**Kick-off memo: camera-guided robotic lawn mower**

Owners of small gardens want a robot that mows without a buried boundary wire. We will build one that sees the lawn's edge. Plan for 40,000 a year and a factory cost of no more than €150, without the dock.

**Work**
- Lawns up to 500 m². Every part is cut at least every two days, within eight hours a day.
- Cut 180 mm wide, cutter speed 2,500 rpm.
- Cutting height from 25 mm or lower to 50 mm or higher, in steps of 10 mm at most, set without tools.
- Slopes up to 35 %.
- Lawns are uneven. At the lowest setting the cutter must not dig into a hump 20 mm high.

**Given parts**
- Our battery pack: 18 V, 2.5 Ah, 45 Wh, 100 × 72 × 28 mm, 330 g. One charge must last two hours.
- Our dock: two contacts 115 mm apart, 165 mm above the ground, 1.1 A.
- The vision group's stereo camera, with lenses 64 mm apart, and its 2 W processor. The lenses need a clear view forward from at least 180 mm above the ground.

**Size and handling**
- No larger than 660 × 420 × 270 mm, so that it gets through narrow strips and under shrubs.
- No heavier than 9 kg. The owner carries it in one hand, and the grip must hold 115 N.

**Environment and safety**
- It stays outdoors all season in sun and rain and is hosed down: IPX5.
- EN 50636-2-107 applies. It must react to obstacles and to being lifted. A hand stop on top must bring the blades to rest within 2 s.

Layout, materials, processes and suppliers are open. Please come back with the options weighed and a verdict on each point above.

**Design reasoning**

## What the lawn asks of 45 Wh

Two hours from 45 Wh allows a mean draw of 22.5 W. I plan on 22 W and 7.8 kg, a weight of 76.5 N.

- **Level driving:** at a drag of a tenth of the weight, 7.7 N × 0.335 m/s = 2.6 W, or about 5 W from the battery.
- **Electronics:** about 3 W.
- **Cutting:** about 14 W is left, so the blades must be thin and sharp.
- **Climbing 35 % (19.3°):** 25.3 N of slope and 7.2 N of drag, over two wheels of 100 mm radius, make 1.6 N m each.
- **Knocks:** I put about two thirds of the weight on the drive wheels. Each of the three wheels then carries 25.5 N, and I take three times that, 77 N.

## Choices that fix the layout

| Question | Taken | Rejected, and why |
|---|---|---|
| Driving and steering | Two driven rear wheels, one nose caster | Four driven wheels: two more gearmotors (0.49 kg each) and wheels (about 0.5 kg each), less a 0.25 kg caster, make 9.5 kg |
| Cutter | Disc with three swinging blades | Rigid 180 × 40 × 2 mm steel bar: it brings 11 J to a stone (½ × 3.1×10⁻⁴ kg m² × 262²); one 2.5 g blade brings 0.4 J |
| Cutting height | Deck moves, set by a hand dial | Raising the chassis moves the charging contacts 40 mm off the dock's. A motor adds a drive, a bridge and a sensor, which the cost aim rules out |
| Obstacles | Sliding front bumper | A floating cover would carry handle, display, camera and stop key, and all their leads and seals would have to move |
| Sealing | One tub and lid with one cord | A sealed box for each board needs more seals and glands |

The battery sits behind the axle, where it adds grip. The result is 594 × 374 × 242 mm. The cutting circle lies between the wheel tracks, so a strip of 187 − 90 = 97 mm stays uncut along a wall. To cut closer, the disc has to move to one side, ahead of the wheel. How far it can go while its guard still keeps feet from the blades has to be worked out.

## Bearings that reach into the wheels

Each wheel has a 15 W brushless motor with a 169:1 planetary gearbox, giving 2.2 N m rated and 4.5 N m peak. The slope needs 1.6 N m. If one wheel must do all the work in a turn, it needs 3.2 N m.

The axle housing reaches into the wheel, so the 6001 bearing sits only 19 mm from the wheel's middle. The gearbox bush is 33 mm further in. A 77 N knock loads the bearing with 77 × 52/33 = 121 N, far below its rating of over 2 kN.

The caster's 8 mm stem turns in two 608 bearings. A 77 N push at the axle, 67.5 mm below the lower bearing, gives 5.2 N m and 5,200/50.3 = 103 MPa, half the 205 MPa or so at which even soft 304 yields. The shoulder under that bearing is drawn sharp: it needs a fillet, and a fatigue sum for repeated knocks. The whole cartridge drops 10 mm when the nose is lifted, and a magnet leaves its sensor.

## A deck that rises over humps

The dial turns a screw with a 50 mm lead. Nine notches 36° apart give 20 to 60 mm in 5 mm steps. So steep a screw runs back under load: a deck of about 1 kg gives 10 N × 50/2π = 0.08 N m, which the detent must hold.

The deck hangs on the screw's yoke and can rise another 10 mm. A hump can lift the guard at its side, 137 mm from the guide rod. With 48 mm of guide, a plain bush jams once friction passes 48/(2 × 137) = 0.18, which dirt soon brings. Two sealed linear ball bushes avoid this. A slotted eye on a second rod only stops rotation, so the two rods can't bind.

The guard reaches 6 mm below the blades. At the 20 mm setting it stands 14 mm above the ground and can rise to 24 mm.

## Keeping the hose out

A 4 mm foam cord runs round the hull and is squeezed to 2.8 mm, or 30 %. Flat gaskets are squeezed by about a third, and where screws pass through them, hard spacers set the gap. Leads from outside the hull pass grommets in 14 mm holes, and those to the upper half have slack to lift it 150 mm. The deck's leads have a service loop in the height tower. The hull breathes through a membrane on a raised boss.

The camera has its own sealed pod under a hood. A finned spreader reaches its processor through the back wall. At 2 W, 0.011 m² and 8 W/m²K, it runs about 23 K above the air around it.

## Stopping without software

The red key behind the display opens a sealed switch. This clears a latch that cuts the controller off from all motor bridges and shorts the motors. Only the start key sets it again. The disc's inertia is about 3×10⁻⁴ kg m², so 0.15 N m would stop it in 0.5 s. Shorted windings brake less as they slow, so this needs a test.

## Materials and tools for 40,000 a year

At this volume moulds pay, and each piece is shaped to need few slides.

| Pieces | Material | Process and what it asks |
|---|---|---|
| Tub, tower, guard, disc, wheel bodies, battery cover | PP-GF30 | Injection moulding; two slides for the tub's drive seats |
| Lid, shell, top panel, trim, arches, bumper, rear panel, dial, stop key, wheel covers, caster halves | ASA, for sunlight | Injection moulding, with draft along one draw |
| Axle housings, caster fork, motor cup, bridge, scrapers | PA6-GF30 | Injection moulding; the cup's bush seat is reamed |
| Caster cartridge | PBT-GF30 | Injection moulding |
| Height screw, detent wheel; yoke | Acetal; PA6 | Injection moulding; the flight winds 344°, so the parting can follow it |
| Bezel, camera pod | PC-ABS | Injection moulding |
| Tyres; key mat | TPE; silicone | Overmoulded; pressed |
| Heat spreader, disc hub | Aluminium A380 | Die casting; the hub is reamed and tapped |
| Charging fins; blades | Brass C260, nickel plated; spring steel | Stamping; the blades are ground |
| Caster stem and axle | Stainless steel 304 | Cold heading |
| Gaskets | Foam | Die cutting |

Motors, gearboxes, bearings, ball bushes, rods, seals, switch, magnets and screws are bought. Both sides share one axle housing, wheel body, tyre and cover.

## Building it and opening it again

1. Fit both drive units into the tub from outside.
2. Screw in the height unit with its deck, then the boards.
3. Build the upper half on the lid, lower it onto the cord and drive ten screws from below.
4. Add dial, caster, bumper, rear panel, scrapers and wheels.
5. Fit the battery, then guard and disc, with the blades last.

The owner changes a blade with one screw. The battery is behind six.

## Verdicts

| Target | Verdict |
|---|---|
| 500 m² in two days | Not met along a wall, where 97 mm is never cut: unless you let the owner trim that strip by hand, the layout must change before release. Elsewhere to be tested. Two runs with a charge of 2.5/1.1 = 2.3 h between them take 6.3 of the eight hours. Four hours' mowing a day sweep 0.335 × 0.18 × 14,400 = 868 m², or 3.5 lawns in two days; the overlap is unknown |
| 180 mm, 2,500 rpm | Met: the blades' outer corners sweep 2 × 89.9 = 180 mm, and the motor is rated at 2,500 rpm |
| Cutting height | Met: 20 to 60 mm in 5 mm steps; the detent's hold under vibration is to be tested |
| 35 % slope | Torque met, 1.6 of 2.2 N m; grip on wet grass to be tested |
| 20 mm hump | To be tested. The guard rises to 24 mm, but its sides and the teeth behind the caster have almost no ramp; one must be added there, and behind the caster that takes more room than its swing now leaves |
| Two hours | To be tested. 45/22 = 2.05 h leaves no reserve for an ageing pack: the mean draw must fall, unless you tell us that two hours are meant for a new one |
| Dock | Met: fins 115 mm apart, exposed at 165 mm, with a 2 A fuse for the 1.1 A |
| Lens height | Met: 202.5 mm, for 180 mm. Hood and nose leave a view of about 37° up and 39° down, to be compared with the camera's field |
| Size, mass | Met: 594 × 374 × 242 mm of 660 × 420 × 270 mm, and a planned 7.8 kg of 9 kg |
| 115 N on the grip | To be tested. Each rear handle screw takes 128 N, or 1.6 MPa over 6.4 mm of full thread; the grip's own bending is open |
| IPX5 | To be tested. For the sun, the exposed PP, PA6 and PC-ABS pieces need UV-stabilised grades, and the heat at processor and battery has to be measured |
| EN 50636-2-107, 2 s stop | Not met when the mower is lifted by the tail, which is not sensed properly. The 2 s stop and the rest of the standard are to be tested |
| €150 | Not costed: bought units, mouldings, tools and assembly have to be priced. Served by the hand dial, two driven wheels and shared left and right parts |

**Weak spots, all still open**
- The bumper trips at 1.5 mm of its 6 mm. Stopping in the other 4.5 mm needs 0.335²/0.009 = 12.5 m/s², more than the tyres can give, so the camera must slow the mower first. The safe speed has to be worked out; for obstacles that the camera misses, the bumper needs more travel.
- Knocks on the shell and lifting by the tail are sensed only by the inertial unit and the wheel current. If soft knocks go unnoticed in trials, the shell needs a sensor too. The grip is at the tail, so a hand can come near turning blades: the tail needs a lift sensor of its own before release. It must trip whether the tail is raised by the grip or by the shell, before a hand can reach the blades, and yet not on a bump; how to sense that has to be worked out and tried on a lawn. The model still lacks this sensor, and still has the layout that leaves 97 mm uncut along a wall.

design.py (build123d, millimetres) builds the pieces and their assembly, and ends with product, the parts list, where each made piece names the folder of its shop programs. Its other words: bodies: what moves as one, the first standing still; joins: how the copies of a body hold; joints: a tree, each at 0 in the pose drawn; holds_by: the pair that keeps a setting, or hand, or load; lifted: off the floor for this move; stops: copies that meet at the end of a range; couples: gears, screws, belts and cables; followers: pushed along until they touch; rolls: how it runs on the floor; springs: their two ends; cables: drawn only; order: each copy with the way it comes from, and how far; show: about six seconds of the product at work; along: threaded on before the wire is fixed; bends: pressed aside as the other moves; yearly: how many are made in a year; spec: the ratings, loads, sizes and flows of such a product; drives: what moves each axis; tools: tool points with their payload; unit: two parts of one bought reducer or screw; tolerances: datums, sizes and fits that matter, by piece. Part 1 of 3:

FILE: design.py
"""Robotic lawn mower for 500 m2, guided by a stereo camera: two driven wheels, one caster, a floating 180 mm blade disc."""
import math
from functools import cache

from build123d import *


# The rear axle stands over the origin, the nose points to -y. Plans list the corners (x, y, radius) of the +x half.
WALL, SKIN, RIB = 3, 2.5, 1.8  # chassis wall, cover wall, rib
DRAFT = 1.5
ADD, CUT, KEEP = Mode.ADD, Mode.SUBTRACT, Mode.INTERSECT
SIDES = (1, -1)

# Axes
WHEEL_R, WHEEL_W, WHEEL_FACE = 100, 52, 187
CASTER_R, CASTER_Y, TRAIL, CASTER_DROP = 46, -356, 18, 10
DECK_Y, CUT_D = -187, 180
CUT_LOW, CUT_NOW, CUT_HIGH, CUT_STEP = 20, 60, 60, 5
DIAL_STEP, FLOAT = 36, 10
LEAD = CUT_STEP * 360 / DIAL_STEP
BUMP = 6  # the bumper's travel
KEY_Y, KEY_Z, KEY_SWING = -18, 223, 4  # the stop key's pivot

# Shell
NOSE = [(0, -432.5, 330), (108, -414, 60), (153, -349, 220), (179, -279, 100), (163, -80, 0)]
RIDGE = [(0, -338, 600), (86, -335, 8), (91, -325, 30), (94, -290, 60), (92, -80, 0)]
SKIRT_Z, BAND_Z, SHOULDER_Z, MOAT_Z, RIDGE_Z, SHELL_END = 56, 104, 132, 139, 176, -102
MOAT = [(97, -372, 7), (148, -322, 120), (172, -274, 30), (160, -60, 0), (90.5, -60, 0), (90.5, -335, 60)]
SCOOP, SCOOP_DEPTH = [(0, -404, 300), (80, -393, 18), (76, -338.5, 2)], 2
WHEEL_GUARD = [(152, -205, 0), (187, -139, 5), (187, -70, 0), (152, -70, 0)]
SHELL_HEM = [(-460, BAND_Z), (-240, BAND_Z), (-207, 108, 8), (-140, SKIRT_Z), (-40, SKIRT_Z)]
TAB_W, TAB_Z, SHELL_BLEND = 20, 94, 5
FIN_X, FIN_T = 57.5, 2.5

# Bumper
BUMPER_Z, BEVEL_Z, SHELF_Z, BEVEL_END = 57, 87, 101, -246
BUMPER_TAIL = [(-212, 104), (-167, 68, 4), (-164, 50)]
SERRATION = 4.6

# Top panel: y, height in the middle, crease (x, z), lower edge (x, z)
PANEL = [(-385, 226.5, (68, 224), (86.5, 195)), (-325, 228.2, (68, 225.7), (85.5, 196)), (-260, 230, (67.5, 227.5), (82, 200.5)), (-195, 231.8, (67, 229), (79, 208)),
         (-130, 233.2, (66.5, 230.3), (76.5, 216)), (-65, 234, (66, 231), (73.7, 222.7)), (5, 234, (65.5, 231), (71, 227.5))]
PANEL_HEM = [(-400, RIDGE_Z), (-312, RIDGE_Z), (-260, 192), (-130, 209), (-65, 217.5), (20, 223)]
PANEL_END, HOOD_TIP, HOOD_FOOT = -10, -369, -336
DIAL_R, WELL_R, WELL_Z = 34, 38.5, 223.5
DISPLAY_W, DISPLAY_Y, DISPLAY_L, DISPLAY_Z = 90, -54, 62, 231
RAIN_X, RAIN_Y, RAIN_Z = -58, (-58, -69), 229

# Trim: y, then (x, z) of inner edge, bevel, flank, valley, ledge, outer bevel and outer edge
TRIM = [(-347, (99, 159), (103, 158.5), (105, 157.7), (107, 156.8), (109, 155.9), (111, 155), (115, 152.5)),
        (-339, (94.5, 165), (100.5, 164.5), (104.5, 162.5), (108.5, 160.5), (112.5, 158.5), (116.5, 156.5), (123, 150.5)),
        (-323, (91, 174), (99, 174), (106, 169), (113.5, 163.5), (119, 161), (124.5, 158.5), (134.5, 148.5)),
        (-300, (87.5, 184), (96, 185), (109, 175), (120, 165), (128, 161), (137, 156), (149, 145.5)),
        (-275, (85.5, 192.5), (94, 193.5), (113.5, 177), (125, 164), (135, 159), (146, 153), (159, 143.5)),
        (-250, (83.5, 199), (92, 199.5), (118, 179.5), (125, 162.5), (138, 158), (150, 151.5), (162, 142.5)),
        (-225, (82.3, 203.5), (90.5, 203.5), (118, 184.5), (121.5, 160.5), (136, 158), (149, 151), (160, 142)),
        (-195, (81, 208), (89.3, 207.5), (116, 190), (119.5, 160), (134, 158), (146.5, 151.3), (157, 141.5)),
        (-150, (79, 214), (87, 213.5), (113, 198), (117, 159.5), (131, 158), (143, 152), (153, 141.2)),
        (-100, (77, 219.7), (85, 219), (109, 206), (113.5, 159.5), (128, 158), (140, 153), (149, 141)),
        (-50, (75, 224.5), (83, 224), (105, 211.5), (109, 159.5), (124, 158), (136, 153), (145, 141)),
        (-5, (73.5, 227.7), (81.5, 227), (101.5, 215), (105.5, 159.5), (120, 158), (132, 153), (141, 141))]
HANDLE = [(72.6, 25, 2), (71, 46, 13), (63.5, 63, 35), (48, 76.5, 58), (25, 86, 76), (0, 89, 90)]  # inner edge: x, y, and the way that its section faces
HANDLE_SECTION = [(0, 228.5), (8, 228), (26, 216.5), (30, 159.5), (45, 158), (57, 153), (66, 141)]
TRIM_HEM = [(-360, 154), (-336, MOAT_Z, 25), (-112, MOAT_Z), (-108, 157), (-64, 189, 90), (-20, 204, 150), (30, 206), (160, 206)]
TRIM_INNER_HEM = [(-333, 130), (-318, 168), (-275, 186), (-195, 202), (-50, 217), (5, 212), (40, 207), (160, 207)]

# Wheel arch: (y, z) of its face at two x, and its plan
ARCH = {100: [(-132, 128), (-118, 160), (-97, 181), (-66, 199), (-28, 213), (10, 221.5), (70, 227)], 156: [(-110, 118), (-98, 147), (-85, 166), (-61, 189.5), (-27, 208), (10, 218), (70, 222)]}
ARCH_PLAN = [(118.5, -140, 0), (151, -140, 0), (149.5, -20, 200), (146, 29, 14), (101.5, 57, 2), (106, -27, 200), (111, -70, 200)]
ARCH_LIP = 5.5

# Chassis, mostly: the line of the seal, the lid's deck and spine
SEAL = [(84, -382, 20), (114, -345, 30), (114, 153, 44)]
GROOVE_Z, LIP_Z, TONGUE_Z, PLATE_Z = 126, 131.5, 128.8, 135.5
DECK_Z, DECK_FRONT, DECK_KNEE, SPINE_Z = 184, -58, (155, 141), 216.5
SPINE = [(72, -288, 14), (72, 36, 30), (0, 62, 110)]
SPINE_BEADS = [(196.5, 1.8), (199, 0.9)]  # two steps round its rear: height, and how far each stands out
RELIEF_Y, RELIEF_L, RELIEF_PITCH, RELIEF_X = 113.5, 13, 8, 72
FLOOR_Z, MID_Z, NOSE_Z, MID_Y, NOSE_Y = 64, 90, 116, -42, -298  # undersides of the tub's three floors, and the steps between

# Stop key, rear panel, scrapers
KEY = [(71, -9.3, 2), (71, 32, 30), (0, 59, 105)]
KEY_TOP = 242
REAR_W, REAR_RIBS, REAR_Z = 156, 17, 107
SCRAPER, SCRAPER_Z = [(116, 121, 3), (178, 122, 4), (166, 151, 5), (103, 149, 3)], (66, 108)

# Wheels
RIM_R, TREAD_R, LUGS, SPOKES, WEB_Z = 86, 90.5, 24, 5, -10
COVER_R, DISH_R, WHEEL_TURN = 83, 75, 5
SPOKE_WINDOW = [(26, 13.4, 1.5), (63, 9.6, 1.5), (61, 18, 1.5), (27, 30, 2.5), (20.5, 21, 1.5)]  # beside each spoke; a pad of the wheel fills it

# Camera
BEZEL_Y, LENS_Z, LENS_X, WINDOW_W, WINDOW_H, WINDOW_Y = -334, 202.5, 32, 112, 29, -342

# Screws for plastics: thread, length, pilot, clearance, boss
BIG, SMALL = (3.9, 13, 3.1, 4.4, 8.5), (2.9, 9.5, 2.3, 3.3, 6.4)
PRESS = 0.1  # by which a moulded seat is smaller than what is pressed in; each such part is knurled or trapped as well
FOAM, SQUEEZED = 3, 2  # gaskets of closed-cell foam

# Where the chassis and its covers are screwed (+x half)
LID_SCREWS = [(30, -391.5), (123.5, -305), (123.5, -178), (123.5, -45), (123.5, 98)]
SHELL_SCREWS = [(101, -282), (100, -128)]
PANEL_SCREWS, STEP_Z = [(50, -272), (54, -104), (57, -46)], 208
TRIM_SCREWS = [(141, -255), (137.5, -150)]
HANDLE_SCREWS, HANDLE_Z, SEAL_WASHER = [(86, -22), (85, 31)], 196, 1
SCRAPER_SCREWS, BRACKET_ROOTS = [(124, 129), (115.5, 141.5)], [(110.1, 112.5), (95.9, 139.9)]
REAR_SCREWS = [(50, 153.8)]
LEDGE_Z, FLANGE_Z = GROOVE_Z - WALL, PLATE_Z - WALL
GROMMETS, RAIN_GROMMET, GROMMET_D = [(-45, -299), (20, -299)], (-35, -102), 14  # for the camera and the fins; each hole passes the plug of its lead
VENT, VENT_Z, UPSTAND_Z = (20, -106), 221, 224  # both stand clear of the water that runs over the spine

# Wheel drive, along the axle
MOTOR_D, MOTOR_X, GEARBOX_X, MOUNT_X, GASKET_T = 32, (24, 70), 112, 120, 1.7
MOUNT_R, MOUNT_BORE, GEARBOX_PCD, RATIO = 24, 34, 20, 169
BEARING_X, SHAFT_D, HEX_AF, HEX_L, LIP_SEAL, SEAL_TRACK = 138, 12, 10, 16, (30, 7), 11.9  # the bearing passes the seal's track without touching it

# Battery and boards
BATTERY, BATTERY_Y, PLUG, PLUG_Y = (100, 72, 28), 65, (12, 7, 14), 41
BATTERY_SCREWS = [(0, -45), (63, -27), (63, 27), (0, 45)]  # from the battery's middle
BOARD_T = 1.6
MAIN_BOARD, MAIN_AT, MAIN_HOLES = (196, 72), (0, -84, 101), [(83, -31), (83, 31)]
SENSOR_BOARD, SENSOR_AT, SENSOR_HOLES = (168, 26), (0, -321, 125.8), [(58, 0)]
DISPLAY_BOARD, DISPLAY_AT, DISPLAY_HOLES = (78, 51), (0, DISPLAY_Y, 218.9), [(34, -20.5), (34, 1)]
KEYS_X, KEYS_Y, KEY_HOLE, KEY_MAT, DIGITS_Y = (-28.5, -9.5, 9.5, 28.5), -38, (13, 10, 2), (76, 16, 2), -64
STRIP_AT, STRIP_HOLES = (-20, -266, 100), [(14, 0)]
SOCKETS = {"battery": (0, 28), "left motor": (46, 28), "left Hall": (64, 29), "right motor": (-46, 28), "right Hall": (-64, 29), "stop": (18, 29), "blade motor": (60, -28), "blade Hall": (35, -29),
           "charge": (-70, -29), "camera": (-55, -29), "sensors": (-38, -29), "strip": (-21, -29), "rain": (-8, -29), "display": (8, -29)}  # on the main board
SENSOR_SOCKET, DISPLAY_SOCKET = (-25, 7), (20, 3.5)

# Cutting deck, heights above the blades, but the rods' above the floor
BLADE, BLADE_PIVOT_R, DISC_R, HUB_Z, HUB_SCREW_R = (35, 18, 0.6), 66.5, 75, 8.5, 13.5
GUARD_Z, GUARD_R, GUARD_SCREW_R, GUARD_HEM, SKID_Z = 14, 97, 25.5, 10, -6
COMB, COMB_PITCH, COMB_RAMP, CASTER_ROOM = 18, 10.6, 22, 68  # teeth in a row; the radius that the caster sweeps
CUP_Z, CUP_R, CUP_TOP, MOTOR_SCREW_R, BLADE_MOTOR = 20, 30, 99, 15, (44, 38)
ROD_X, ROD_D, ROD_Z, ROD_L, ROD_SLOT, ROD_EYE, ROD_SEAT = 40, 8, 92, 118, 1.2, 13.8, 7.92
BUSH, BUSH_Z, BUSH_TUBE, BUSH_SEAT = (15, 24), 78.8, 20.8, 14.97  # two linear ball bushes LM8UU, end to end in a reamed seat
YOKE_Z, YOKE_H, BRIDGE_POST = 118, 18, (26, 23.5)

# Height setting
TOWER, TOWER_Z, TOWER_STEP = (108, 96, -177), 206, 168  # width, length, middle; roof; the shoulder that the motor's lead leaves by
TOWER_SCREWS, TOWER_GROMMETS = [(60, -210), (60, -148)], [(38, -141.5)]
FLIGHT_R, FLIGHT_T, FLIGHT_ARC, SCREW_Z, SHOULDER_UNDER = 17, 3.6, 344, 131.4, 197
DETENT_R, JOURNAL_D, SPIGOT_D, DIAL_HOLE, COLLAR_FOAM = 22, 11, 13, 32, (5, 3.3)

# Caster and bumper mounts
CARTRIDGE_D, CARTRIDGE_Z, CARTRIDGE_POST, LIFT_MAGNET = 28, (109.5, 138), 37, 26
LIFT_SPRING_X, LIFT_SPRING = 23, 13.5
STEM_D, STEM_Z, STEM_BEARINGS, CASTER_W, CHEEK_R, CHEEK_T = 8, (94, 137), (110, 127), 48, 35, 4
CASTER_PIN, CASTER_BEARING_X = (6, 60), 17.4
PIN_HEAD_D, PIN_KNURL, PIN_HOLE, PIN_LEAD = 7, 3, CASTER_PIN[0] - PRESS / 2, 0.6  # the caster axle's head, the length of its knurl, its holes, and the chamfer of point and holes
GUIDE_X, GUIDE_Y, ABUTMENT_Y, BUMP_SPRING, BUMP_MAGNET_Y = 76, -335, -350, 25, -322
OUTRIGGER, SHELF_EDGE = (155, -236), 146  # the pads that keep the bumper's tails down, and the shelf that they bear on

# Stop key, camera pod and fins
ARM_X, KEY_TAIL, SWITCH_Y, KEY_SPRING_X, KEY_SEAT_Z, KEY_STOP = 52.5, 20, 22, 34, 237, (16, 34)
POD_BACK, POD_SCREWS, CAMERA_SCREW_X, VISION_SCREW_X = -308, [(68, -312)], 12, 28
POD_FOOT = (RIDGE_Z + 0.65, RIDGE_Z + 3.35)  # its underside and top at the screw
BEZEL_SCREWS = [(66, 212), (-66, 212), (0, 182.5)]
FIN = [(-396, 141), (-381, 141), (-381, 150), (-378, 150), (-361, 150), (-361, 163, 2), (-364, 172, 2), (-376, 172, 3), (-396, 156, 3)]
FIN_FOOT_Z, FIN_SCREWS, FIN_TERMINAL = 144.5, [(-9.5, -373.7), (-9.5, -365.3)], (-19, -369.5)


def tan(degrees):
    return math.tan(math.radians(degrees))


def polar(r, degrees):
    return r * math.cos(math.radians(degrees)), r * math.sin(math.radians(degrees))


def mirrored(half):
    """The whole of a plan that is given by its +x half."""
    return [*half, *((-c[0], *c[1:]) for c in reversed(half) if c[0])]


def pairs(places):
    return [(s * x, y) for x, y in places for s in SIDES]


def inset_points(points, by):
    """A counter-clockwise polygon with each side moved inward."""
    ways = [(Vector(*b[:2]) - Vector(*a[:2])).normalized() for a, b in zip(points, [*points[1:], points[0]])]
    normals = [Vector(-w.Y, w.X) for w in ways]
    return [Vector(*p[:2]) + (m + n) * (by / (1 + m.dot(n))) for p, m, n in zip(points, [normals[-1], *normals], normals)]


def outline(corners, inset=0.0):
    """A closed wire through corners (u, v, radius), moved inward by inset."""
    if sum(a[0] * b[1] - a[1] * b[0] for a, b in zip(corners, [*corners[1:], corners[0]])) < 0:
        corners = corners[::-1]
    points, edges, ends = inset_points(corners, inset), [], []
    for k, p in enumerate(points):
        a, b = (points[k - 1] - p).normalized(), (points[(k + 1) % len(points)] - p).normalized()
        r = corners[k][2] if len(corners[k]) > 2 else 0
        if r:
            r = max(r - inset * math.copysign(1, b.cross(a).Z), 0.4)
            half = math.radians(a.get_angle(b)) / 2
            run = r / math.tan(half)
            ends.append((p + a * run, p + (a + b).normalized() * (r / math.sin(half) - r), p + b * run))
        else:
            ends.append((p,))
    for here, there in zip(ends, [*ends[1:], ends[0]]):
        if len(here) > 1:
            edges.append(Edge.make_three_point_arc(*here))
        edges.append(Edge.make_line(here[-1], there[0]))
    return Wire(edges)


def stack(corners, *levels):
    """A drafted body: the plan at each of the levels (z, inset)."""
    return Solid.make_loft([Pos(0, 0, z) * outline(corners, inset) for z, inset in levels], ruled=True)


def drafted(corners, root, tip, inset=0.0, draft=DRAFT):
    """The plan at height root, narrowing toward height tip."""
    return stack(corners, (root, inset), (tip, inset + abs(tip - root) * tan(draft)))


def oblong(x, y, w, l, r=0.0):
    return [(x - w / 2, y - l / 2, r), (x + w / 2, y - l / 2, r), (x + w / 2, y + l / 2, r), (x - w / 2, y + l / 2, r)]


def post(x, y, root, tip, d, draft=0.75):
    """A round boss or core pin of diameter d at height root, narrowing toward height tip."""
    base, height = Plane((x, y, root), z_dir=(0, 0, math.copysign(1, tip - root))), abs(tip - root)
    return Solid.make_cone(d / 2, d / 2 - height * tan(draft), height, base) if draft else Solid.make_cylinder(d / 2, height, base)


def rib(a, b, root, tip, t=RIB, draft=0.6):
    """A straight rib from a to b."""
    way = Vector(*b) - Vector(*a)
    return Pos(*a) * Rot(0, 0, math.degrees(math.atan2(way.Y, way.X))) * drafted(oblong(way.length / 2, 0, way.length, t), root, tip, draft=draft)


def across(corners, x0=-250, x1=250, inset=0.0):
    """A side view (y, z, radius) drawn across from x0 to x1."""
    return Solid.extrude(Plane.YZ.offset(x0) * Face(outline(corners, inset)), (x1 - x0, 0, 0))


def along(corners, y0, y1, inset=0.0):
    """A front view (x, z, radius) drawn along from y0 to y1."""
    return Solid.extrude(Plane.XZ.offset(-y0) * Face(outline(corners, inset)), (0, y1 - y0, 0))


def under(line, x0=-250, x1=250, inset=0.0):
    """All that lies below a line of the side view."""
    return across([*line, (line[-1][0], -20), (line[0][0], -20)], x0, x1, inset)


def turned(corners, inset=0.0):
    """A section (r, z, radius) turned about z."""
    return Solid.revolve(Plane.XZ * Face(outline(corners, inset)), 360, Axis.Z)


def around(shape, count, start=0.0):
    return [Rot(0, 0, start + k * 360 / count) * shape for k in range(count)]


def both(shape):
    return [shape, shape.mirror(Plane.YZ)]


def skinned(sections):
    """A body whose creases are smooth curves through the corners of its sections."""
    run = [0.0]
    for a, b in zip(sections, sections[1:]):
        run.append(run[-1] + (b[2] - a[2]).length)
    rails = [Edge.make_spline(list(points), parameters=run) for points in zip(*sections)]
    faces = [Face.make_surface_from_curves(a, b) for a, b in zip(rails, [*rails[1:], rails[0]])]
    return Solid(Shell([*faces, *(Face(Wire.make_polygon(sections[k])) for k in (0, -1))])).fix()


def slab(z0, z1):
    return Solid.make_box(600, 900, z1 - z0, Plane((-300, -600, z0)))


def bosses(places, root, tip, screw=BIG):
    return [post(x, y, root, tip, screw[4] + 2 * abs(tip - root) * tan(0.75)) for x, y in places]


def pilots(places, mouth, end, screw=BIG):
    return [post(x, y, mouth, end, screw[2], 0.5) for x, y in places]


def bearing_seat(d, floor, mouth, ribs=7):
    """A drafted bore; eight crush ribs, so long from its floor, grip a ring of diameter d."""
    end = floor + math.copysign(ribs, mouth - floor)
    crush = drafted(oblong(d / 2, 0, 2, 2.4), floor, end, draft=1) - post(0, 0, floor, mouth, d - PRESS, 0)
    return post(0, 0, floor, mouth, d + 0.2, -0.6).cut(*around(crush, 8, 22.5))


def lead_in(x, y, mouth, end, d):
    """A chamfer from the mouth of a hole of diameter d to the height end."""
    over = math.copysign(0.1, mouth - end)
    return post(x, y, mouth + over, end - over, d + 2 * abs(mouth - end) + 0.2, 45)


def holes(places, z0, z1, d):
    return [post(x, y, z0, z1, d, 0) for x, y in places]


def moved(places, by):
    return [(x + by[0], y + by[1]) for x, y in places]


def circle_of(r, count, start=0.0):
    return [polar(r, start + k * 360 / count) for k in range(count)]


def lobes(places, d, root, tip):
    """Arms from the axis that end round at the places."""
    return [Rot(0, 0, math.degrees(math.atan2(y, x))) * drafted([(0, -d / 2), (math.hypot(x, y) + d / 2, -d / 2, d / 2 - 0.3), (math.hypot(x, y) + d / 2, d / 2, d / 2 - 0.3), (0, d / 2)], root, tip) for x, y in places]


def helical(section, start, end):
    """A section (r, z) wound about z on the height screw's left-hand lead; it stands as drawn at angle 0."""
    steps = max(round((end - start) / 12), 3)
    angles = [start + k * (end - start) / steps for k in range(steps + 1)]
    return skinned([[Vector(*polar(r, a), z - LEAD * a / 360) for r, z in section] for a in angles])


# ---------------------------------------------------------------- Outer bodies; d is the depth under the outside


def nose_roof(d):
    levels = [(NOSE, 40 - d, d - 64 * tan(DRAFT)), (NOSE, SHOULDER_Z - 0.58 * d, d + (SHOULDER_Z - BAND_Z) * tan(DRAFT)), (RIDGE, RIDGE_Z - d, 0.26 * d)]
    roof = Solid.make_loft([Pos(0, 0, z) * outline(mirrored(plan), inset) for plan, z, inset in levels], ruled=True)
    return roof.fillet(SHELL_BLEND - d, roof.edges().group_by(Axis.Z)[2])


@cache
def shell_body(d):
    guard = drafted(WHEEL_GUARD, 42 - d, 150, d - 0.4) & along([(120, 20), (215, 20), (215, 86), (120, 173)], -220, -60, d)
    guard = guard.fillet(SHELL_BLEND - 1 - d, guard.faces().sort_by(Axis.Z)[-1].edges().filter_by_position(Axis.X, 160, 200).filter_by_position(Axis.Y, -210, -80))
    moat = drafted(MOAT, 190, MOAT_Z - d, -d - 51 * tan(5), 5)
    scoop = drafted(mirrored(SCOOP), 190, 135, -d - 4, 5) - Pos(0, 0, -SCOOP_DEPTH) * nose_roof(d)
    with BuildPart() as body:
        add(nose_roof(d))
        add(scoop, mode=CUT)
        add(both(guard))
        add(both(moat), mode=CUT)
        add(across([(SHELL_END + 3 - d, 18), (-40, 18), (-40, 200), (SHELL_END - 6.5 - d, 200)]), mode=CUT)
    return body.part


@cache
def bumper_body(d):
    plan = mirrored(NOSE)
    bevel = stack(plan, (40, -14), (BEVEL_Z - 7, d * 1.3 - 8.4), (SHELF_Z + 7, d * 1.3 + 14.8))
    with BuildPart() as body:
        add(stack(plan, (50 - d, d - 5), (SHELF_Z - d, d - 1.8 - d * tan(3.6))))
        add(across([(-460, 60), (BEVEL_END - 8 + d, 60), (BEVEL_END + 14 + d, 106), (-460, 106)]) - bevel, mode=CUT)
    return body.part


@cache
def panel_loft(d):
    wires = []
    for y, top, crease, edge in PANEL:
        half = [(edge[0] + (edge[1] - 160) * tan(2), 160), edge, crease, (0, top)]
        p = [Vector(q.X, y + d * ((y > 0) - (y < -380)), q.Y if 0 < k < 6 else 160 - d) for k, q in enumerate(inset_points(mirrored(half), d))]
        wires.append(Wire([*(Edge.make_line(p[k], p[(k + 1) % 7]) for k in (4, 5, 6, 0, 1)), Edge.make_three_point_arc(*p[2:5])]))
    return Solid.make_loft(wires)


@cache
def panel_body(d):
    with BuildPart() as body:
        add(panel_loft(d))
        add(Pos(0, DECK_Y) * turned([(0, WELL_Z - d), (DIAL_R + 0.8 + d, WELL_Z - d), (DIAL_R + 1 + d, 227 - 0.4 * d), (WELL_R + 3 + d, 236 - 0.4 * d), (0, 236)]), mode=CUT)
        add(drafted(oblong(0, DISPLAY_Y, DISPLAY_W, DISPLAY_L, 10), 236, DISPLAY_Z - d, -2.9 - 1.15 * d, 30), mode=CUT)
        add(drafted(oblong(RAIN_X, sum(RAIN_Y) / 2, 9, 20, 4.4), 236, RAIN_Z - d, -0.7 - d, 6), mode=CUT)
    return body.part


@cache
def trim_body(d):
    def section(origin, facing, points):
        foot = 125
        corners = [(points[0][0] - (points[0][1] - foot) * tan(2), foot), (points[-1][0] + (points[-1][1] - foot) * tan(4), foot), *points[::-1]]
        return [origin + Vector(*polar(p.X, facing), p.Y if k > 1 else foot - d) for k, p in enumerate(inset_points(corners, d))][::-1]

    half = [section(Vector(0, y + d * (k == 0)), 0, points) for k, (y, *points) in enumerate(TRIM)]
    half += [section(Vector(x, y), facing, HANDLE_SECTION) for x, y, facing in HANDLE]
    tip = TRIM[0][0] + d
    return skinned(half + [[Vector(-p.X, p.Y, p.Z) for p in s] for s in half[-2::-1]]) - across([(-360, 100), (tip - 0.5, 100), (tip + 1.9, 170), (-360, 170)])


@cache
def arch_face(d):
    """All that lies under the arch's face."""
    wires = []
    for x, line in ARCH.items():
        curve = Edge.make_spline([(x, y, z) for y, z in line], parameters=list(range(len(line))))
        points = [curve.position_at(t := k / 8) + Vector(1, 0, 0).cross(curve.tangent_at(t)) * -d for k in range(9)]
        foot = [points[-1], Vector(x, points[-1].Y, 100), Vector(x, points[0].Y, 100), points[0]]
        wires.append(Wire([Edge.make_spline(points, parameters=list(range(9))), *(Edge.make_line(a, b) for a, b in zip(foot, foot[1:]))]))
    return Solid.make_loft(wires, ruled=True)


@cache
def arch_body(d):
    return arch_face(d) & drafted(ARCH_PLAN, 110 - d, 235, d - (100 + d) * tan(1), 1)


@cache
def lid_body(d):
    y, z = DECK_KNEE
    with BuildPart() as body:
        add(drafted(mirrored(SEAL), 120 - d, 200, d - WALL / 2 - (TONGUE_Z - 120 + d) * tan(DRAFT)))
        add(across([(-400, 100), (y + 20, 100), (y + 20, z - 17.5), (y - 49, DECK_Z, 70), (-400, DECK_Z)], inset=d), mode=KEEP)
        fillet([e for e in body.edges() if e.bounding_box().min.Z > z - 10 and len([f for f in body.faces() if e in f.edges() and f.normal_at().Z > 0.3]) == 1], 17 - d)
        add(across([(-400, PLATE_Z - d), (DECK_FRONT - 3 + d, PLATE_Z - d, 3 + d), (DECK_FRONT + 1 + d, 200), (-400, 200)]), mode=CUT)
        spine = drafted(mirrored(SPINE), 124, SPINE_Z - d, d - 0.6, 3)
        add(spine.fillet(6 - d, spine.edges().group_by(Axis.Z)[-1]) - across([(-300, 208 - d), (-258 + d / 2, 208 - d), (-246 + d / 2, 220 - d), (-300, 220 - d)]))
        add([drafted(mirrored(SPINE), 124, z - d, d - 0.6 - out, 3) & drafted(oblong(0, 40, 200, 100 - 2 * d), DECK_Z - 6, SPINE_Z) for z, out in SPINE_BEADS])
        add(post(0, CASTER_Y, 130, 146.5 - d, 48 - 2 * d, 4) & drafted(mirrored(SEAL), 120, 160, 1 + d))  # dome over the caster's tower
        add([post(x, y, DECK_Z - 8, HANDLE_Z - d, 17.5 - 2 * d, 2) for x, y in pairs(HANDLE_SCREWS)])
        add(drafted(oblong(0, DISPLAY_Y, DISPLAY_W + 5, DISPLAY_L + 5, 8), SPINE_Z - 8, DISPLAY_Z - SKIN - SQUEEZED - d, d - 0.6, 2))  # collar under the display
    return body.part


@cache
def tub_body(d):
    with BuildPart() as body:
        add(drafted(mirrored(SEAL), 140 + d, FLOOR_Z + d, 2 + d - (17 + d) * tan(DRAFT)))
        add(under([(-400, NOSE_Z), (NOSE_Y - 2, NOSE_Z, 3), (NOSE_Y + 1, MID_Z, 6), (MID_Y - 1, MID_Z, 3), (MID_Y + 2, FLOOR_Z - 10)], inset=-d), mode=CUT)
        add(across([(105, 50), (180, 50), (180, 135)], inset=-d), mode=CUT)
        add(drafted(oblong(0, BATTERY_Y, BATTERY[0] + 3, BATTERY[1] + 3, 4), 55, FLOOR_Z + BATTERY[2] + 1 + d, -d - 0.3), mode=CUT)  # battery pocket
    return body.part


@cache
def key_body(d):
    crown = Pos(0, 10, KEY_TOP - 900) * Rot(0, 90, 0) * Solid.make_sphere(900 - d)
    pad = drafted([(47, -60, 0), (47, 27, 20), (0, 47, 85), (-47, 27, 20), (-47, -60, 0)], 236 - d, 244 - d, 0.4 * d - 5, 50)
    with BuildPart() as body:
        add(drafted(mirrored(KEY), KEY_Z - 3 - d, 250, d - (3 + d) * tan(6), 6))
        add(crown, mode=KEEP)
        add(pad + slab(200, 238 - d), mode=KEEP)
    return body.part


@cache
def scraper_body(d):
    low, high = SCRAPER_Z
    flare = [(x + 4 * (x > 170), y - 10 * (x > 170), r) for x, y, r in SCRAPER]
    return Solid.make_loft([Pos(0, 0, low - 3 - d) * outline(flare, d - 1.2), Pos(0, 0, high - d) * outline(SCRAPER, d)], ruled=True)


@cache
def dial_body(d):
    grip = Solid.make_loft([Pos(0, 0, z - d) * outline(oblong(0, 0, w, l, r), d) for z, w, l, r in ((225.5, 65, 19, 7), (238.5, 52, 13.5, 5), (241.5, 42, 11, 4))], ruled=True)
    return turned([(0, 220 - d), (DIAL_R + 0.2 - d, 220 - d), (DIAL_R - 0.2 - d, 230 - d, 1), (29.5 + d * 0.4, 230 - d), (27 + d * 0.4, 228 - d), (0, 228 - d)]) + grip


@cache
def tower_body(d):
    w, l, y = TOWER
    with BuildPart() as body:
        add(drafted(oblong(0, y, w, l, 16), MID_Z - d, TOWER_Z - d, d - 2 - d * tan(1), 1))
        add(across([(-152 - d, TOWER_STEP - d, 2 + d), (-100, TOWER_STEP - d), (-100, 215), (-153.5 - d, 215)]), mode=CUT)
    return body.part


@cache
def cup_body(d):
    return turned([(0, CUP_Z + 1.2 * d), (CUP_R - d, CUP_Z + 1.2 * d, 1.5), (CUP_R + 1.3 - d, CUP_TOP + 2 * d), (0, CUP_TOP + 2 * d)])


@cache
def caster_body(d):
    half = CASTER_W / 2
    return turned([(0, -d), (CASTER_R - d, -d), (CASTER_R - 1.5 - d, half - d, 11 - d), (0, half - d)])


def star(d):
    points = [polar(r, a + k * 360 / SPOKES) for k in range(SPOKES) for r, a in ((79, -2.1), (79, 2.1), (23, 21), (23, 51))]
    return stack(points, (WEB_Z - 1.5 - d, 0.7 * d - 5.4), (0.5, 1.1 * d + 0.2))


@cache
def cover_body(d):
    with BuildPart() as body:
        add(star(d))
        add(turned([(0, -30), (COVER_R - 4, -30), (COVER_R - 4, -4 - d), (20, -1 - d), (0, -1 - d)]), mode=KEEP)
        add(turned([(0, -25 - d), (COVER_R + 0.2 - d, -25 - d), (COVER_R - 0.2 - d, -d), (DISH_R + 0.7 * d, -d), (DISH_R - 4 + 0.7 * d, WEB_Z + 2 - d), (0, WEB_Z + 2 - d)]))
    return body.part


# ---------------------------------------------------------------- Chassis

AXLE = Pos(0, 0, WHEEL_R) * Rot(0, 90, 0)  # z runs outward along the left axle
MOUNT_SCREWS = circle_of(MOUNT_R, 3)


def axle_bore():
    return AXLE * post(0, 0, MOUNT_X + 0.1, 106, MOUNT_BORE + 0.3, 0.6)


def deck_opening():
    return post(0, DECK_Y, MID_Z - 1, MID_Z + WALL + 5, 2 * CUP_R + 4.4, 1)


def make_tub():
    seal = mirrored(SEAL)
    mid, nose = MID_Z + WALL, NOSE_Z + WALL
    rods = pairs([(ROD_X, DECK_Y)])
    main, sensor, strip = moved(pairs(MAIN_HOLES), MAIN_AT), moved(pairs(SENSOR_HOLES), SENSOR_AT), moved(pairs(STRIP_HOLES), STRIP_AT)
    guides, drops, pockets = pairs([(GUIDE_X, GUIDE_Y)]), pairs([(CARTRIDGE_POST, CASTER_Y)]), pairs([(LIFT_SPRING_X, CASTER_Y)])
    bracket, battery = [BRACKET_ROOTS[0], *SCRAPER_SCREWS, BRACKET_ROOTS[1]], moved(mirrored(BATTERY_SCREWS), (0, BATTERY_Y))
    drop_z, guide_z, socket_z = NOSE_Z - WALL - CASTER_DROP, SHELF_Z - SKIN - 0.3, mid + 3.5
    with BuildPart() as tub:
        add(tub_body(0) & slab(0, GROOVE_Z - 1))
        add(drafted(seal, LEDGE_Z, LIP_Z, -4.3))
        # ears for the lid's screws, boxed brackets for the scrapers, and bosses for the rear panel
        for x, y in pairs(LID_SCREWS):
            add(drafted(oblong(x - math.copysign(2.5, x) * (y > -380), y + 2.5 * (y < -380), 11 + 5 * (y > -380), 11 + 5 * (y < -380), 5), LEDGE_Z, GROOVE_Z))
        add(both(drafted([(x, y, 0.1) for x, y in bracket], LEDGE_Z, GROOVE_Z, -5.3)) + [r for a, b in zip(bracket, bracket[1:]) for r in both(rib(a, b, LEDGE_Z + 1, SCRAPER_Z[1], 2.7))])
        add(bosses(pairs(SCRAPER_SCREWS), LEDGE_Z + 1, SCRAPER_Z[1]) + [post(x, y, LEDGE_Z, REAR_Z + SKIN, 7) for x, y in pairs(REAR_SCREWS)])
        # outriggers over the bumper's tails
        x, y = OUTRIGGER
        add(both(drafted([(110, y - 14), (x + 3, y - 8, 3), (x + 3, y + 8, 3), (110, y + 14)], LEDGE_Z, GROOVE_Z)))
        add([r for a, b in (((110, y), (x, y)), ((x, y - 6), (x, y + 6))) for r in both(rib(a, b, LEDGE_Z + 1, SHELF_Z + 0.2, 2.6))])
        # seats of the two drive units
        add(both(AXLE * post(0, 0, 109.5, MOUNT_X, 41.3, 1).fuse(*bosses(MOUNT_SCREWS, 109.5, MOUNT_X))))
        add(tub_body(WALL), mode=CUT)
        add(drafted(seal, LIP_Z + 1, GROOVE_Z, -2.4) - drafted(seal, GROOVE_Z - 1, LIP_Z + 2, 2.2), mode=CUT)  # groove for the 4 mm cord
        # caster tower, spring pockets, drop posts, and bumper guides with blades whose ramps lift the springs off their lips
        add([post(0, CASTER_Y, nose - 1, CARTRIDGE_Z[1] + 3.5, CARTRIDGE_D + 6), *(post(x, y, nose - 1, NOSE_Z + LIFT_SPRING + 2.2, 14.4) for x, y in pockets)])
        add([post(x, y, NOSE_Z + 1, drop_z, 8.3, 0.6) for x, y in drops] + [post(x, y, NOSE_Z + 1, guide_z, 9.4, 0.6) for x, y in guides])
        for x, y in guides:
            ramp = across([(ABUTMENT_Y - 1, SHELF_Z + 3.5), (ABUTMENT_Y + 2.4, SHELF_Z - 0.6), (ABUTMENT_Y - 1, SHELF_Z - 0.6)])
            add(rib((x, ABUTMENT_Y - 0.05), (x, y - 3), NOSE_Z + 1, SHELF_Z + 0.4, 2.8) - ramp)
        # deck opening, rod sockets, and bosses for boards and battery cover
        add([post(0, DECK_Y, mid - 1, socket_z, 2 * CUP_R + 9), *(post(x, y, mid - 1, socket_z, ROD_EYE + 0.6) for x, y in rods)])
        add(bosses(main, mid - 1, MAIN_AT[2], SMALL) + bosses(sensor, nose - 1, SENSOR_AT[2], SMALL) + bosses(strip, mid - 1, STRIP_AT[2], SMALL))
        add(bosses(battery, FLOOR_Z + 2, FLOOR_Z + 14) + [rib((0, BATTERY_Y + y), (0, BATTERY_Y + y * 0.85), FLOOR_Z + 2, FLOOR_Z + 13, 6) for x, y in BATTERY_SCREWS if not x])
        add([rib((-70, y), (70, y), mid - 1, MAIN_AT[2]) for y in (MAIN_AT[1] - 22, MAIN_AT[1] + 22)])  # back the main board's sockets
        add([rib((s * 72, y), (s * 109.5, y), mid - 1, mid + 12, 2.2) for y in (-250, -205, -160) for s in SIDES] + [rib((s * 72, -296), (s * 72, -132), mid - 1, mid + 7, 2.2) for s in SIDES])
        # ribs of the rear floor, and cradles under the motors
        add([rib((s * 76, -38), (s * 76, 102), FLOOR_Z + 2, FLOOR_Z + 13, 2.2) for s in SIDES] + [rib((s * 76, y), (s * 109, y), FLOOR_Z + 2, FLOOR_Z + 13, 2.2) for y in (45, 95) for s in SIDES])
        add([rib((s * 40, -21), (s * 40, 21), FLOOR_Z + 2, WHEEL_R - 8, 2.4) - AXLE * post(0, 0, -60, 60, MOTOR_D + 0.6, 0) for s in SIDES])
        add([post(0, CASTER_Y, NOSE_Z - 1, CARTRIDGE_Z[1] + 1, CARTRIDGE_D + 0.6, 0.5), deck_opening(), *both(axle_bore())], mode=CUT)
        # one rod locates the height unit, and the other's socket is a slot
        add([post(ROD_X, DECK_Y, ROD_Z - 0.4, socket_z + 1, ROD_D + 0.1, 0), drafted(oblong(-ROD_X, DECK_Y, ROD_D + ROD_SLOT, ROD_D + 0.1, ROD_D / 2), ROD_Z - 0.4, socket_z + 1, draft=-0.5),
             *(lead_in(x, y, socket_z, socket_z - 1, ROD_D + 0.1) for x, y in rods), *(post(x, y, NOSE_Z - 1, NOSE_Z + LIFT_SPRING, 9.6, 0.6) for x, y in pockets)], mode=CUT)
        add(holes(pairs(LID_SCREWS), LEDGE_Z - 1, GROOVE_Z + 1, BIG[3]) + holes(pairs(TOWER_SCREWS), MID_Z - 1, mid + 1, BIG[3])
            + holes([(0, PLUG_Y)], 85, 100, 15), mode=CUT)
        add(pilots(main, MAIN_AT[2], MID_Z + 2, SMALL) + pilots(sensor, SENSOR_AT[2], NOSE_Z + 1.2, SMALL) + pilots(strip, STRIP_AT[2], MID_Z + 1.5, SMALL)
            + pilots(battery, FLOOR_Z, FLOOR_Z + 11.5) + pilots(drops, drop_z, NOSE_Z + 0.5) + pilots(guides, guide_z, NOSE_Z)
            + pilots(pairs(SCRAPER_SCREWS), SCRAPER_Z[1], LEDGE_Z) + pilots(pairs(REAR_SCREWS), REAR_Z + SKIN, REAR_Z + 12, SMALL)
            + [p for pilot in pilots(MOUNT_SCREWS, MOUNT_X, MOUNT_X - 10) for p in both(AXLE * pilot)], mode=CUT)
    return tub.part


def lid_openings():
    """For the display board, the dial's hub and the vent."""
    return [drafted(oblong(0, DISPLAY_Y, DISPLAY_BOARD[0] + 4, DISPLAY_BOARD[1] + 4, 4), DISPLAY_AT[2], 230, draft=-3),
            post(0, DECK_Y, SPINE_Z - WALL - 1, UPSTAND_Z + 1, SPIGOT_D + 7, -0.6), post(*VENT, SPINE_Z - WALL - 1, VENT_Z + 1, 7, -0.6)]


def make_lid():
    seal, ears, reach = mirrored(SEAL), pairs(LID_SCREWS), RELIEF_L / 2
    bars = range(-RELIEF_X, RELIEF_X + 1, 3 * RELIEF_PITCH)
    runs = [((x, RELIEF_Y - reach), (x, RELIEF_Y + reach)) for x in bars]
    runs += [((x + 1.5 * RELIEF_PITCH + s * RELIEF_PITCH * 0.9, RELIEF_Y + reach), (x + 1.5 * RELIEF_PITCH - s * 0.4, RELIEF_Y - reach)) for x in bars[:-1] for s in SIDES]
    tread = [rib(a, b, 160, 185, 2.2, 1) for a, b in runs]
    with BuildPart() as lid:
        add(lid_body(0) & slab(FLANGE_Z, 260))
        add(drafted(seal, FLANGE_Z, PLATE_Z - 0.3, -4.3))
        add(tread[0].fuse(*tread[1:]) & Pos(0, 0, 0.8) * lid_body(0))  # bars and chevrons on the rear deck
        add([drafted(oblong(x - math.copysign(3.5, x) * (y > -380), y + 3.5 * (y < -380), 6.5, 6.5), FLANGE_Z, PLATE_Z - 0.3) for x, y in ears])
        add(bosses(ears, FLANGE_Z, 141) + [post(x, y, FLANGE_Z, GROOVE_Z, BIG[4] + 0.2) for x, y in ears])
        add(lid_body(WALL), mode=CUT)
        add(drafted(seal, FLANGE_Z + 0.5, TONGUE_Z, -1.45) - drafted(seal, TONGUE_Z - 1, FLANGE_Z + 1, 1.3))  # tongue that presses the cord
        # bosses for the shell, seat of the vent's membrane, upstand round the dial's hub, and ribs, one of which backs the display's keys
        add(bosses(pairs(SHELL_SCREWS), FLANGE_Z + 1, PLATE_Z - 13) + [post(x, y, PLATE_Z - 1, MOAT_Z - WALL, 9) for x, y in pairs(SHELL_SCREWS)])
        add([post(*VENT, SPINE_Z - 1, VENT_Z, 13.4), post(0, DECK_Y, SPINE_Z - 1, UPSTAND_Z, SPIGOT_D + 12), rib((-70, KEYS_Y), (70, KEYS_Y), 226, SPINE_Z - 10, 2.4) & lid_body(WALL / 2)])
        add([rib((-112, 85), (112, 85), DECK_Z, DECK_Z - 13) & lid_body(WALL / 2), *(rib((-70, y), (70, y), SPINE_Z, SPINE_Z - 12) & lid_body(WALL / 2) for y in (-238, -122, -5))])
        # saddles, rests and spring pegs of the stop key
        for s in SIDES:
            add([drafted(oblong(s * (ARM_X + 5), KEY_Y, 3.6, 10.5), SPINE_Z - 1, KEY_Z + 2.6), drafted(oblong(s * ARM_X, KEY_Y - KEY_TAIL + 2, 4, 3), SPINE_Z - 1, KEY_Z - 4), post(s * KEY_SPRING_X, SWITCH_Y, SPINE_Z - 1, SPINE_Z + 3, 6.4)])
            add(across([(KEY_Y - 2.65, KEY_Z - 2.6, 2.5), (KEY_Y + 2.65, KEY_Z - 2.6, 2.5), (KEY_Y + 2.85, KEY_Z + 4), (KEY_Y - 2.85, KEY_Z + 4)], s * (ARM_X + 5) - 2.4, s * (ARM_X + 5) + 2.4), mode=CUT)
        add(lid_openings(), mode=CUT)
        add(holes(pairs(PANEL_SCREWS), 200, 220, BIG[3]) + holes(pairs(HANDLE_SCREWS), 190, 200, BIG[3]) + holes([(0, SWITCH_Y)], 210, 220, 12.3)
            + holes(GROMMETS, 130, 140, GROMMET_D) + holes([RAIN_GROMMET], 210, 220, GROMMET_D), mode=CUT)
        add([post(x, y, SPINE_Z - WALL - 1, SPINE_Z + 1, 3.2) for x, y in pairs([(KEY_SPRING_X, SWITCH_Y)])] + pilots(ears, GROOVE_Z, 138.5) + pilots(pairs(SHELL_SCREWS), MOAT_Z - WALL, PLATE_Z - 10.7), mode=CUT)
    return lid.part


def make_seal_cord():  # 4 mm silicone foam cord
    path = outline(mirrored(SEAL))
    with BuildPart() as cord:
        with BuildSketch(Plane(path @ 0, z_dir=path % 0)):
            Circle(2)
        sweep(path=path)
    return cord.part


BATTERY_COVER, SPACER_D = oblong(0, 0, 140, 104, 14), 7


def make_battery_cover():
    screws = mirrored(BATTERY_SCREWS)
    with BuildPart() as cover:
        add(drafted(BATTERY_COVER, 0, -SKIN, draft=3))
        add([post(x, y, -1, SQUEEZED, SPACER_D) for x, y in screws] + [rib((-44, y), (44, y), -1, 1) for y in (-26, -9, 9, 26)])
        add(holes(screws, -4, 4, BIG[3]), mode=CUT)
    return cover.part


def gasket(outer, inner, places=(), d=0.0, t=FOAM):
    with BuildPart() as sheet:
        with BuildSketch():
            add(Face(outline(outer)))
            add(Face(outline(inner)), mode=CUT)
            if places:
                with Locations(*places):
                    Circle(d / 2, mode=CUT)
        extrude(amount=t)
    return sheet.part


BATTERY_GASKET = (BATTERY_COVER, oblong(0, 0, BATTERY[0] + 4, BATTERY[1] + 4, 3), mirrored(BATTERY_SCREWS), SPACER_D + 0.2)
TOWER_FLANGE = [(67.5, TOWER[2] - 58, 12), (67.5, TOWER[2] + 56, 12)]
TOWER_GASKET = (mirrored([(x + 1, y, r) for x, y, r in TOWER_FLANGE]), oblong(0, TOWER[2], TOWER[0] - 3, TOWER[1] - 3, 15), pairs(TOWER_SCREWS), 8.2)
COLLAR, COLLAR_WALL, COLLAR_SEAT = oblong(0, 1.5, 63.6, 63.6, 8), 3.8, 2.6
COLLAR_GASKET = (oblong(0, 1.5, 66.6, 66.6, 9.5), oblong(0, 1.5, 58.5, 58.5, 5.4), (), 0, COLLAR_FOAM[0])
DISPLAY_GASKET = (oblong(0, 0, DISPLAY_W + 4, DISPLAY_L + 4, 8), oblong(0, 0, DISPLAY_BOARD[0] + 5, DISPLAY_BOARD[1] + 5, 4))
POD_GASKET = (oblong(0, 0, WINDOW_W + 7, WINDOW_H + 3, 12), oblong(0, 0, WINDOW_W - 0.5, WINDOW_H - 4.5, 8.5), (), 0, 1.5)
SPREADER_GASKET = (oblong(0, 0, 69, 27, 4), oblong(0, 0, 22, 20, 2), pairs([(VISION_SCREW_X, 0)]), SPACER_D + 0.2, 1.5)


def make_battery_gasket():
    return gasket(*BATTERY_GASKET)


def make_tower_gasket():
    return gasket(*TOWER_GASKET)


def make_collar_gasket():
    return gasket(*COLLAR_GASKET)


def make_display_gasket():
    return gasket(*DISPLAY_GASKET)


def make_pod_gasket():
    return gasket(*POD_GASKET)


def make_spreader_gasket():
    return gasket(*SPREADER_GASKET)


# ---------------------------------------------------------------- Covers


def shell_openings():
    """What is cut from the shell's lower and inner edges."""
    hem = under(SHELL_HEM) - drafted(oblong(0, -430, TAB_W + 1, 40), BAND_Z + 4, TAB_Z, draft=3)
    door = along([(-136.5, 0), (136.5, 0), (129, PLATE_Z + 0.2), (-129, PLATE_Z + 0.2)], SHELL_END - 12, -60)
    spine = drafted([(76, -303, 8), (76, -60, 0), (-76, -60, 0), (-76, -303, 8)], 100, 190, -4, 3)
    return [hem, door, spine]


def fin_slots():
    return [drafted(oblong(s * FIN_X, (FIN[0][0] + FIN[4][0]) / 2, FIN_T + 0.3, FIN[4][0] - FIN[0][0] + 0.4), 170, 136, draft=-0.3) for s in SIDES]

def make_shell():
    fins = [place for s in SIDES for place in moved(FIN_SCREWS, (s * FIN_X, 0))]
    pads = [drafted(oblong(s * FIN_X, -378.5, 10, 44, 4.6), 138, 172) for s in SIDES]
    with BuildPart() as shell:
        add(shell_body(0))
        add([pad & Pos(0, 0, -0.8) * nose_roof(0) for pad in pads])
        add(shell_body(WALL), mode=CUT)
        add(shell_openings(), mode=CUT)
        add([b & shell_body(WALL / 2) for b in bosses(fins, 165, FIN_FOOT_Z, SMALL)] + bosses(pairs(POD_SCREWS), RIDGE_Z - 2, RIDGE_Z - 13) + [post(x, y, RIDGE_Z - 1, POD_FOOT[0], 8) for x, y in pairs(POD_SCREWS)])
        add(fin_slots() + pilots(fins, FIN_FOOT_Z, FIN_FOOT_Z + 7.8, SMALL) + pilots(pairs(POD_SCREWS), POD_FOOT[0], RIDGE_Z - 11.3), mode=CUT)
        add(holes(pairs(SHELL_SCREWS + TRIM_SCREWS), 134, MOAT_Z + 1, BIG[3]) + holes(pairs(LID_SCREWS[1:3]), 134, MOAT_Z + 1, 10.5), mode=CUT)
    return shell.part


def bumper_openings():
    return [under([(-460, BUMPER_Z), (0, BUMPER_Z)]), across([*BUMPER_TAIL, (-150, 30), (-50, 30), (-50, 104)])]


def make_bumper():
    window = mirrored([(0, -411, 200), (58, -402, 15), (58, -306, 6), (130, -306, 20), (SHELF_EDGE, -280, 30), (SHELF_EDGE, -150, 0)])
    rim = outline(mirrored(NOSE))
    start = rim.param_at_point(min((rim.position_at(k / 2000) for k in range(2000)), key=lambda p: p.Y + abs(p.X)))
    grooves = []
    for k in range(-62, 62):
        t = (start + (k + 0.5) * SERRATION / rim.length) % 1
        p, way = rim @ t, rim % t
        inward = Vector(-way.Y, way.X)
        if p.Y < BEVEL_END - 9:
            top = [p + inward * u + way * v + Vector(0, 0, SHELF_Z + 1) for u, v in ((8.6, -1.9), (8.6, 1.9), (11.3, 0))]
            foot = [p + inward * u + way * v + Vector(0, 0, BEVEL_Z + 0.8) for u, v in ((-3.6, -0.9), (-3.6, 0.9), (-2.2, 0))]
            grooves.append(Solid.make_loft([Wire.make_polygon(foot), Wire.make_polygon(top)], ruled=True))
    with BuildPart() as bumper:
        add(bumper_body(0))
        add(grooves, mode=CUT)
        add(drafted(oblong(0, -432, TAB_W + 3, 30), SHELF_Z + 1, TAB_Z - 0.6, draft=3), mode=CUT)  # room for the shell's tab
        add(bumper_room(SKIN), mode=CUT)
        add([*bumper_openings(), drafted(window, SHELF_Z - 4, SHELF_Z + 2, draft=0)], mode=CUT)
        # ribs that carry the shelf from the washers and the outriggers' pads to the wall
        runs = [((GUIDE_X + s * 13.5, -308), (GUIDE_X + s * 13.5, -430)) for s in SIDES] + [((GUIDE_X - 13.5, -311), (180, -311))] + [((SHELF_EDGE + 1, y), (182, y)) for y in (OUTRIGGER[1] - 14, OUTRIGGER[1] + 8)]
        add([r for a, b in runs for r in both(rib(a, b, SHELF_Z - 1, SHELF_Z - 14, 1.6) & bumper_body(SKIN / 2 + 0.4))])
        # boxes that slide under the tub and keep the springs behind two lips, with their cradles, slots and magnet seats
        for x in (GUIDE_X, -GUIDE_X):
            front = ABUTMENT_Y - BUMP_SPRING
            room = [drafted(oblong(x, front + length / 2, width, length), NOSE_Z, SHELF_Z, -0.1, 0.6) for width, length in ((10.6, BUMP_SPRING + 0.5), (4.4, BUMP_SPRING + 5))]
            add([drafted(oblong(x, front + 12.75, 15.2, 30, 2), SHELF_Z - 1, NOSE_Z - 0.2, draft=0.6).cut(*room), rib((x, front - 1), (x, front + 17), SHELF_Z - 1, SHELF_Z + 2.1, 3)])
            add(post(x, BUMP_MAGNET_Y, SHELF_Z - 1, NOSE_Z - 0.4, 10.4))
            add([post(x, BUMP_MAGNET_Y, NOSE_Z, NOSE_Z - 3.5, 6.15, 0), post(x, BUMP_MAGNET_Y, SHELF_Z - 3, NOSE_Z - 5.5, 6)], mode=CUT)
            add(drafted(oblong(x, GUIDE_Y - BUMP / 2, 9.4, 9.1 + BUMP, 4.5), SHELF_Z - 4, SHELF_Z + 0.5, draft=0), mode=CUT)
    return bumper.part


def bumper_room(d):
    return bumper_body(d) - drafted(oblong(0, -432, TAB_W + 3, 30), SHELF_Z + 1, TAB_Z - 0.6 - d, -d, 3)


def panel_openings():
    bow = Solid.extrude(Face(outline([(-110, -420), (110, -420), (110, -350), (0, HOOD_TIP - 9.5, 300), (-110, -350)])), (0, 0, 260))
    mouth = across([(-420, 150), (HOOD_FOOT + 12, 150), (HOOD_FOOT, RIDGE_Z), (-346, 196), (-363, 223), (-420, 223.5)])
    return [under(PANEL_HEM), mouth, bow, across([(PANEL_END, 150), (30, 150), (30, 250), (PANEL_END, 250)])]


def make_top_panel():
    floor, screws = DISPLAY_Z - SKIN, moved(pairs(DISPLAY_HOLES), DISPLAY_AT)
    front, rear = pairs(PANEL_SCREWS[:1]), pairs(PANEL_SCREWS[1:])
    ticks = [Pos(0, DECK_Y) * Rot(0, 0, -k * DIAL_STEP) * drafted(oblong(45, 0, 6, 1.4), 225, 236, draft=0) for k in range((CUT_HIGH - CUT_LOW) // CUT_STEP + 1)]
    with BuildPart() as panel:
        add(panel_body(0))
        add([tick - Pos(0, 0, -0.4) * panel_loft(0) for tick in ticks], mode=CUT)
        add(panel_body(SKIN), mode=CUT)
        add(panel_openings(), mode=CUT)
        # bosses, the ribs that close the stop key's saddles, and one that keeps the rear edge down on the display's gasket
        add(bosses(front, 226.6, STEP_Z) + bosses(rear, 230.5, SPINE_Z) + bosses(screws, floor + 1, DISPLAY_AT[2] + BOARD_T, SMALL))
        add([drafted(oblong(s * (ARM_X + 5), KEY_Y, 2.4, 9), 230.6, KEY_Z + 2.7) for s in SIDES] + [rib((-48, PANEL_END - 4), (48, PANEL_END - 4), 235, 221) & panel_body(SKIN / 2)])
        add(rib((RAIN_X - 5.5, sum(RAIN_Y) / 2), (RAIN_X + 5.5, sum(RAIN_Y) / 2), RAIN_Z - 1, RAIN_Z + 2, 2, 5))  # parts the two rain electrodes
        mat = oblong(0, KEYS_Y, *KEY_MAT)
        add(drafted(mat, floor + 0.5, floor - 3, -1.3) - stack(mat, (floor + 1, 0.3), (floor - 2.2, 0.25), (floor - 3.2, -0.5)))  # grips the key mat all round
        add([drafted(oblong(0, DIGITS_Y, 52, 20, 2), floor - 1, DISPLAY_Z + 1, draft=0), *(drafted(oblong(x, KEYS_Y, *KEY_HOLE), floor - 1, DISPLAY_Z + 1, draft=0) for x in KEYS_X)], mode=CUT)
        add(holes([(0, DECK_Y)], 218, 226, DIAL_HOLE) + holes([(RAIN_X, y) for y in RAIN_Y], 220, 232, 3.4), mode=CUT)
        add(pilots(front, STEP_Z, 225) + pilots(rear, SPINE_Z, 229) + pilots(screws, DISPLAY_AT[2] + BOARD_T, DISPLAY_Z - 1.5, SMALL), mode=CUT)
    return panel.part


def trim_openings():
    inner = under(TRIM_INNER_HEM) & drafted(mirrored([(94, -333, 0), (94, -130, 0), (86, 45, 40), (0, 112, 110)]), 100, 240, -2, 1)
    return [under(TRIM_HEM), inner, *both(arch_face(-0.4) & drafted([(116.5, -140), (170, -140), (170, -95), (111.5, -95)], 100, 200, -3.9, 3))]


def handle_ribs():
    """A beam through both bosses, and a lattice across the handle's open channel that keeps it from twisting."""
    inner, outer = ([moved([polar(by, facing)], (x, y))[0] for x, y, facing in HANDLE] for by in (1.5, 26))
    front, rear = HANDLE_SCREWS
    runs = [((front[0] + 2, -130), front, rear, outer[2], inner[3], outer[4], inner[5]), (inner[1], rear), (outer[1], inner[2], outer[3])]
    ribs = [rib(a, b, 228, TRIM_HEM[-1][1] + 1.2, 2.4) for run in runs for a, b in zip(run, run[1:])]
    return [r & trim_body(WALL / 2) for half in ribs for r in both(half)]


def make_trim():
    with BuildPart() as trim:
        add(trim_body(0))
        add(trim_body(WALL), mode=CUT)
        add(trim_openings(), mode=CUT)
        add([b & trim_body(WALL / 2) for b in bosses(pairs(TRIM_SCREWS), 162, MOAT_Z) + bosses(pairs(HANDLE_SCREWS), 230, HANDLE_Z + SKIN)] + handle_ribs())
        hem = TRIM_HEM[-1][1]
        add(drafted(oblong(0, trim.part.bounding_box().max.Y - 0.7, 8, 2), hem, hem + 3, draft=1))  # land for the gate
        add(pilots(pairs(TRIM_SCREWS), MOAT_Z, MOAT_Z + 12) + pilots(pairs(HANDLE_SCREWS), HANDLE_Z + SKIN, HANDLE_Z + 23), mode=CUT)
    return trim.part


ARCH_FOOT = [(78, -30, 5), (104.5, -30, 0), (101, 39, 0), (78, 39, 5)]


def arch_openings():
    return [arch_face(ARCH_LIP) - drafted(oblong(95, 4.5, 30, 73), 230, HANDLE_Z, -2, 3), under([(-200, MOAT_Z + 1), (0, MOAT_Z + 1)])]


def make_left_arch():
    with BuildPart() as arch:
        add(arch_body(0))
        add(arch_body(SKIN), mode=CUT)
        add(arch_openings(), mode=CUT)
        add(drafted([(78, -30, 5), (115, -30, 0), (115, 39, 0), (78, 39, 5)], HANDLE_Z, HANDLE_Z + SKIN) - drafted(ARCH_PLAN, 190, 205, 0.8, 1))  # foot
        add(holes(HANDLE_SCREWS, 190, 200, BIG[3]), mode=CUT)
    return arch.part


def make_right_arch():
    with BuildPart() as arch:
        add(mirror(make_left_arch(), Plane.YZ, mode=Mode.PRIVATE))
    return arch.part


SCRAPER_HEM = [(100, SCRAPER_Z[0]), (129, SCRAPER_Z[0], 6), (156, 99)]


def make_left_scraper():
    top = SCRAPER_Z[1]
    with BuildPart() as scraper:
        add(scraper_body(0))
        add([rib((x, 149.5), (x, 153.5), 90, top - 4, 2.4, 1) for x in (136, 144, 152, 160)])
        add(drafted([(131, 125, 2), (172, 125.5, 2), (161, 143, 3), (138, 143, 3)], top + 1, top - 0.8, draft=20), mode=CUT)
        add([scraper_body(WALL), under(SCRAPER_HEM)], mode=CUT)
        add(holes(SCRAPER_SCREWS, top - 5, top + 1, BIG[3]), mode=CUT)
    return scraper.part


def make_right_scraper():
    with BuildPart() as scraper:
        add(mirror(make_left_scraper(), Plane.YZ, mode=Mode.PRIVATE))
    return scraper.part


REAR_FACE = [(120, REAR_Z - 0.8), (160.3, REAR_Z - 0.3, 2), (160.3, 140.3, 8), (120, 175.6)]
FORWARD = Rot(-90, 0, 0)  # z points to the rear; y points down


def rear_slots():  # for the screws
    return [drafted(oblong(x, y - 3, SMALL[3], 9.3, 1.6), 100, 112, draft=0) for x, y in pairs(REAR_SCREWS)]


def make_rear_panel():
    plan = FORWARD * drafted(oblong(0, -137, REAR_W, 64, 2), 126, 170, -0.6, 1)
    ribs = [FORWARD * rib((x, -139), (x, -164), 131, 166, 4.8, 1) for x in (8.6 * (k - (REAR_RIBS - 1) / 2) for k in range(REAR_RIBS))]
    with BuildPart() as panel:
        add(across(REAR_FACE))
        add(plan, mode=KEEP)
        add([r & across(REAR_FACE, inset=-1.4) for r in ribs])
        add(across([(100, REAR_Z + SKIN - 0.7), (157.8, REAR_Z + SKIN), (157.8, 139.2, 5.5), (100, 189.8)]), mode=CUT)
        add(across([(100, 100), (151.3, 100), (151.3, 115), (100, 115)]), mode=CUT)
        add(rear_slots(), mode=CUT)
    return panel.part
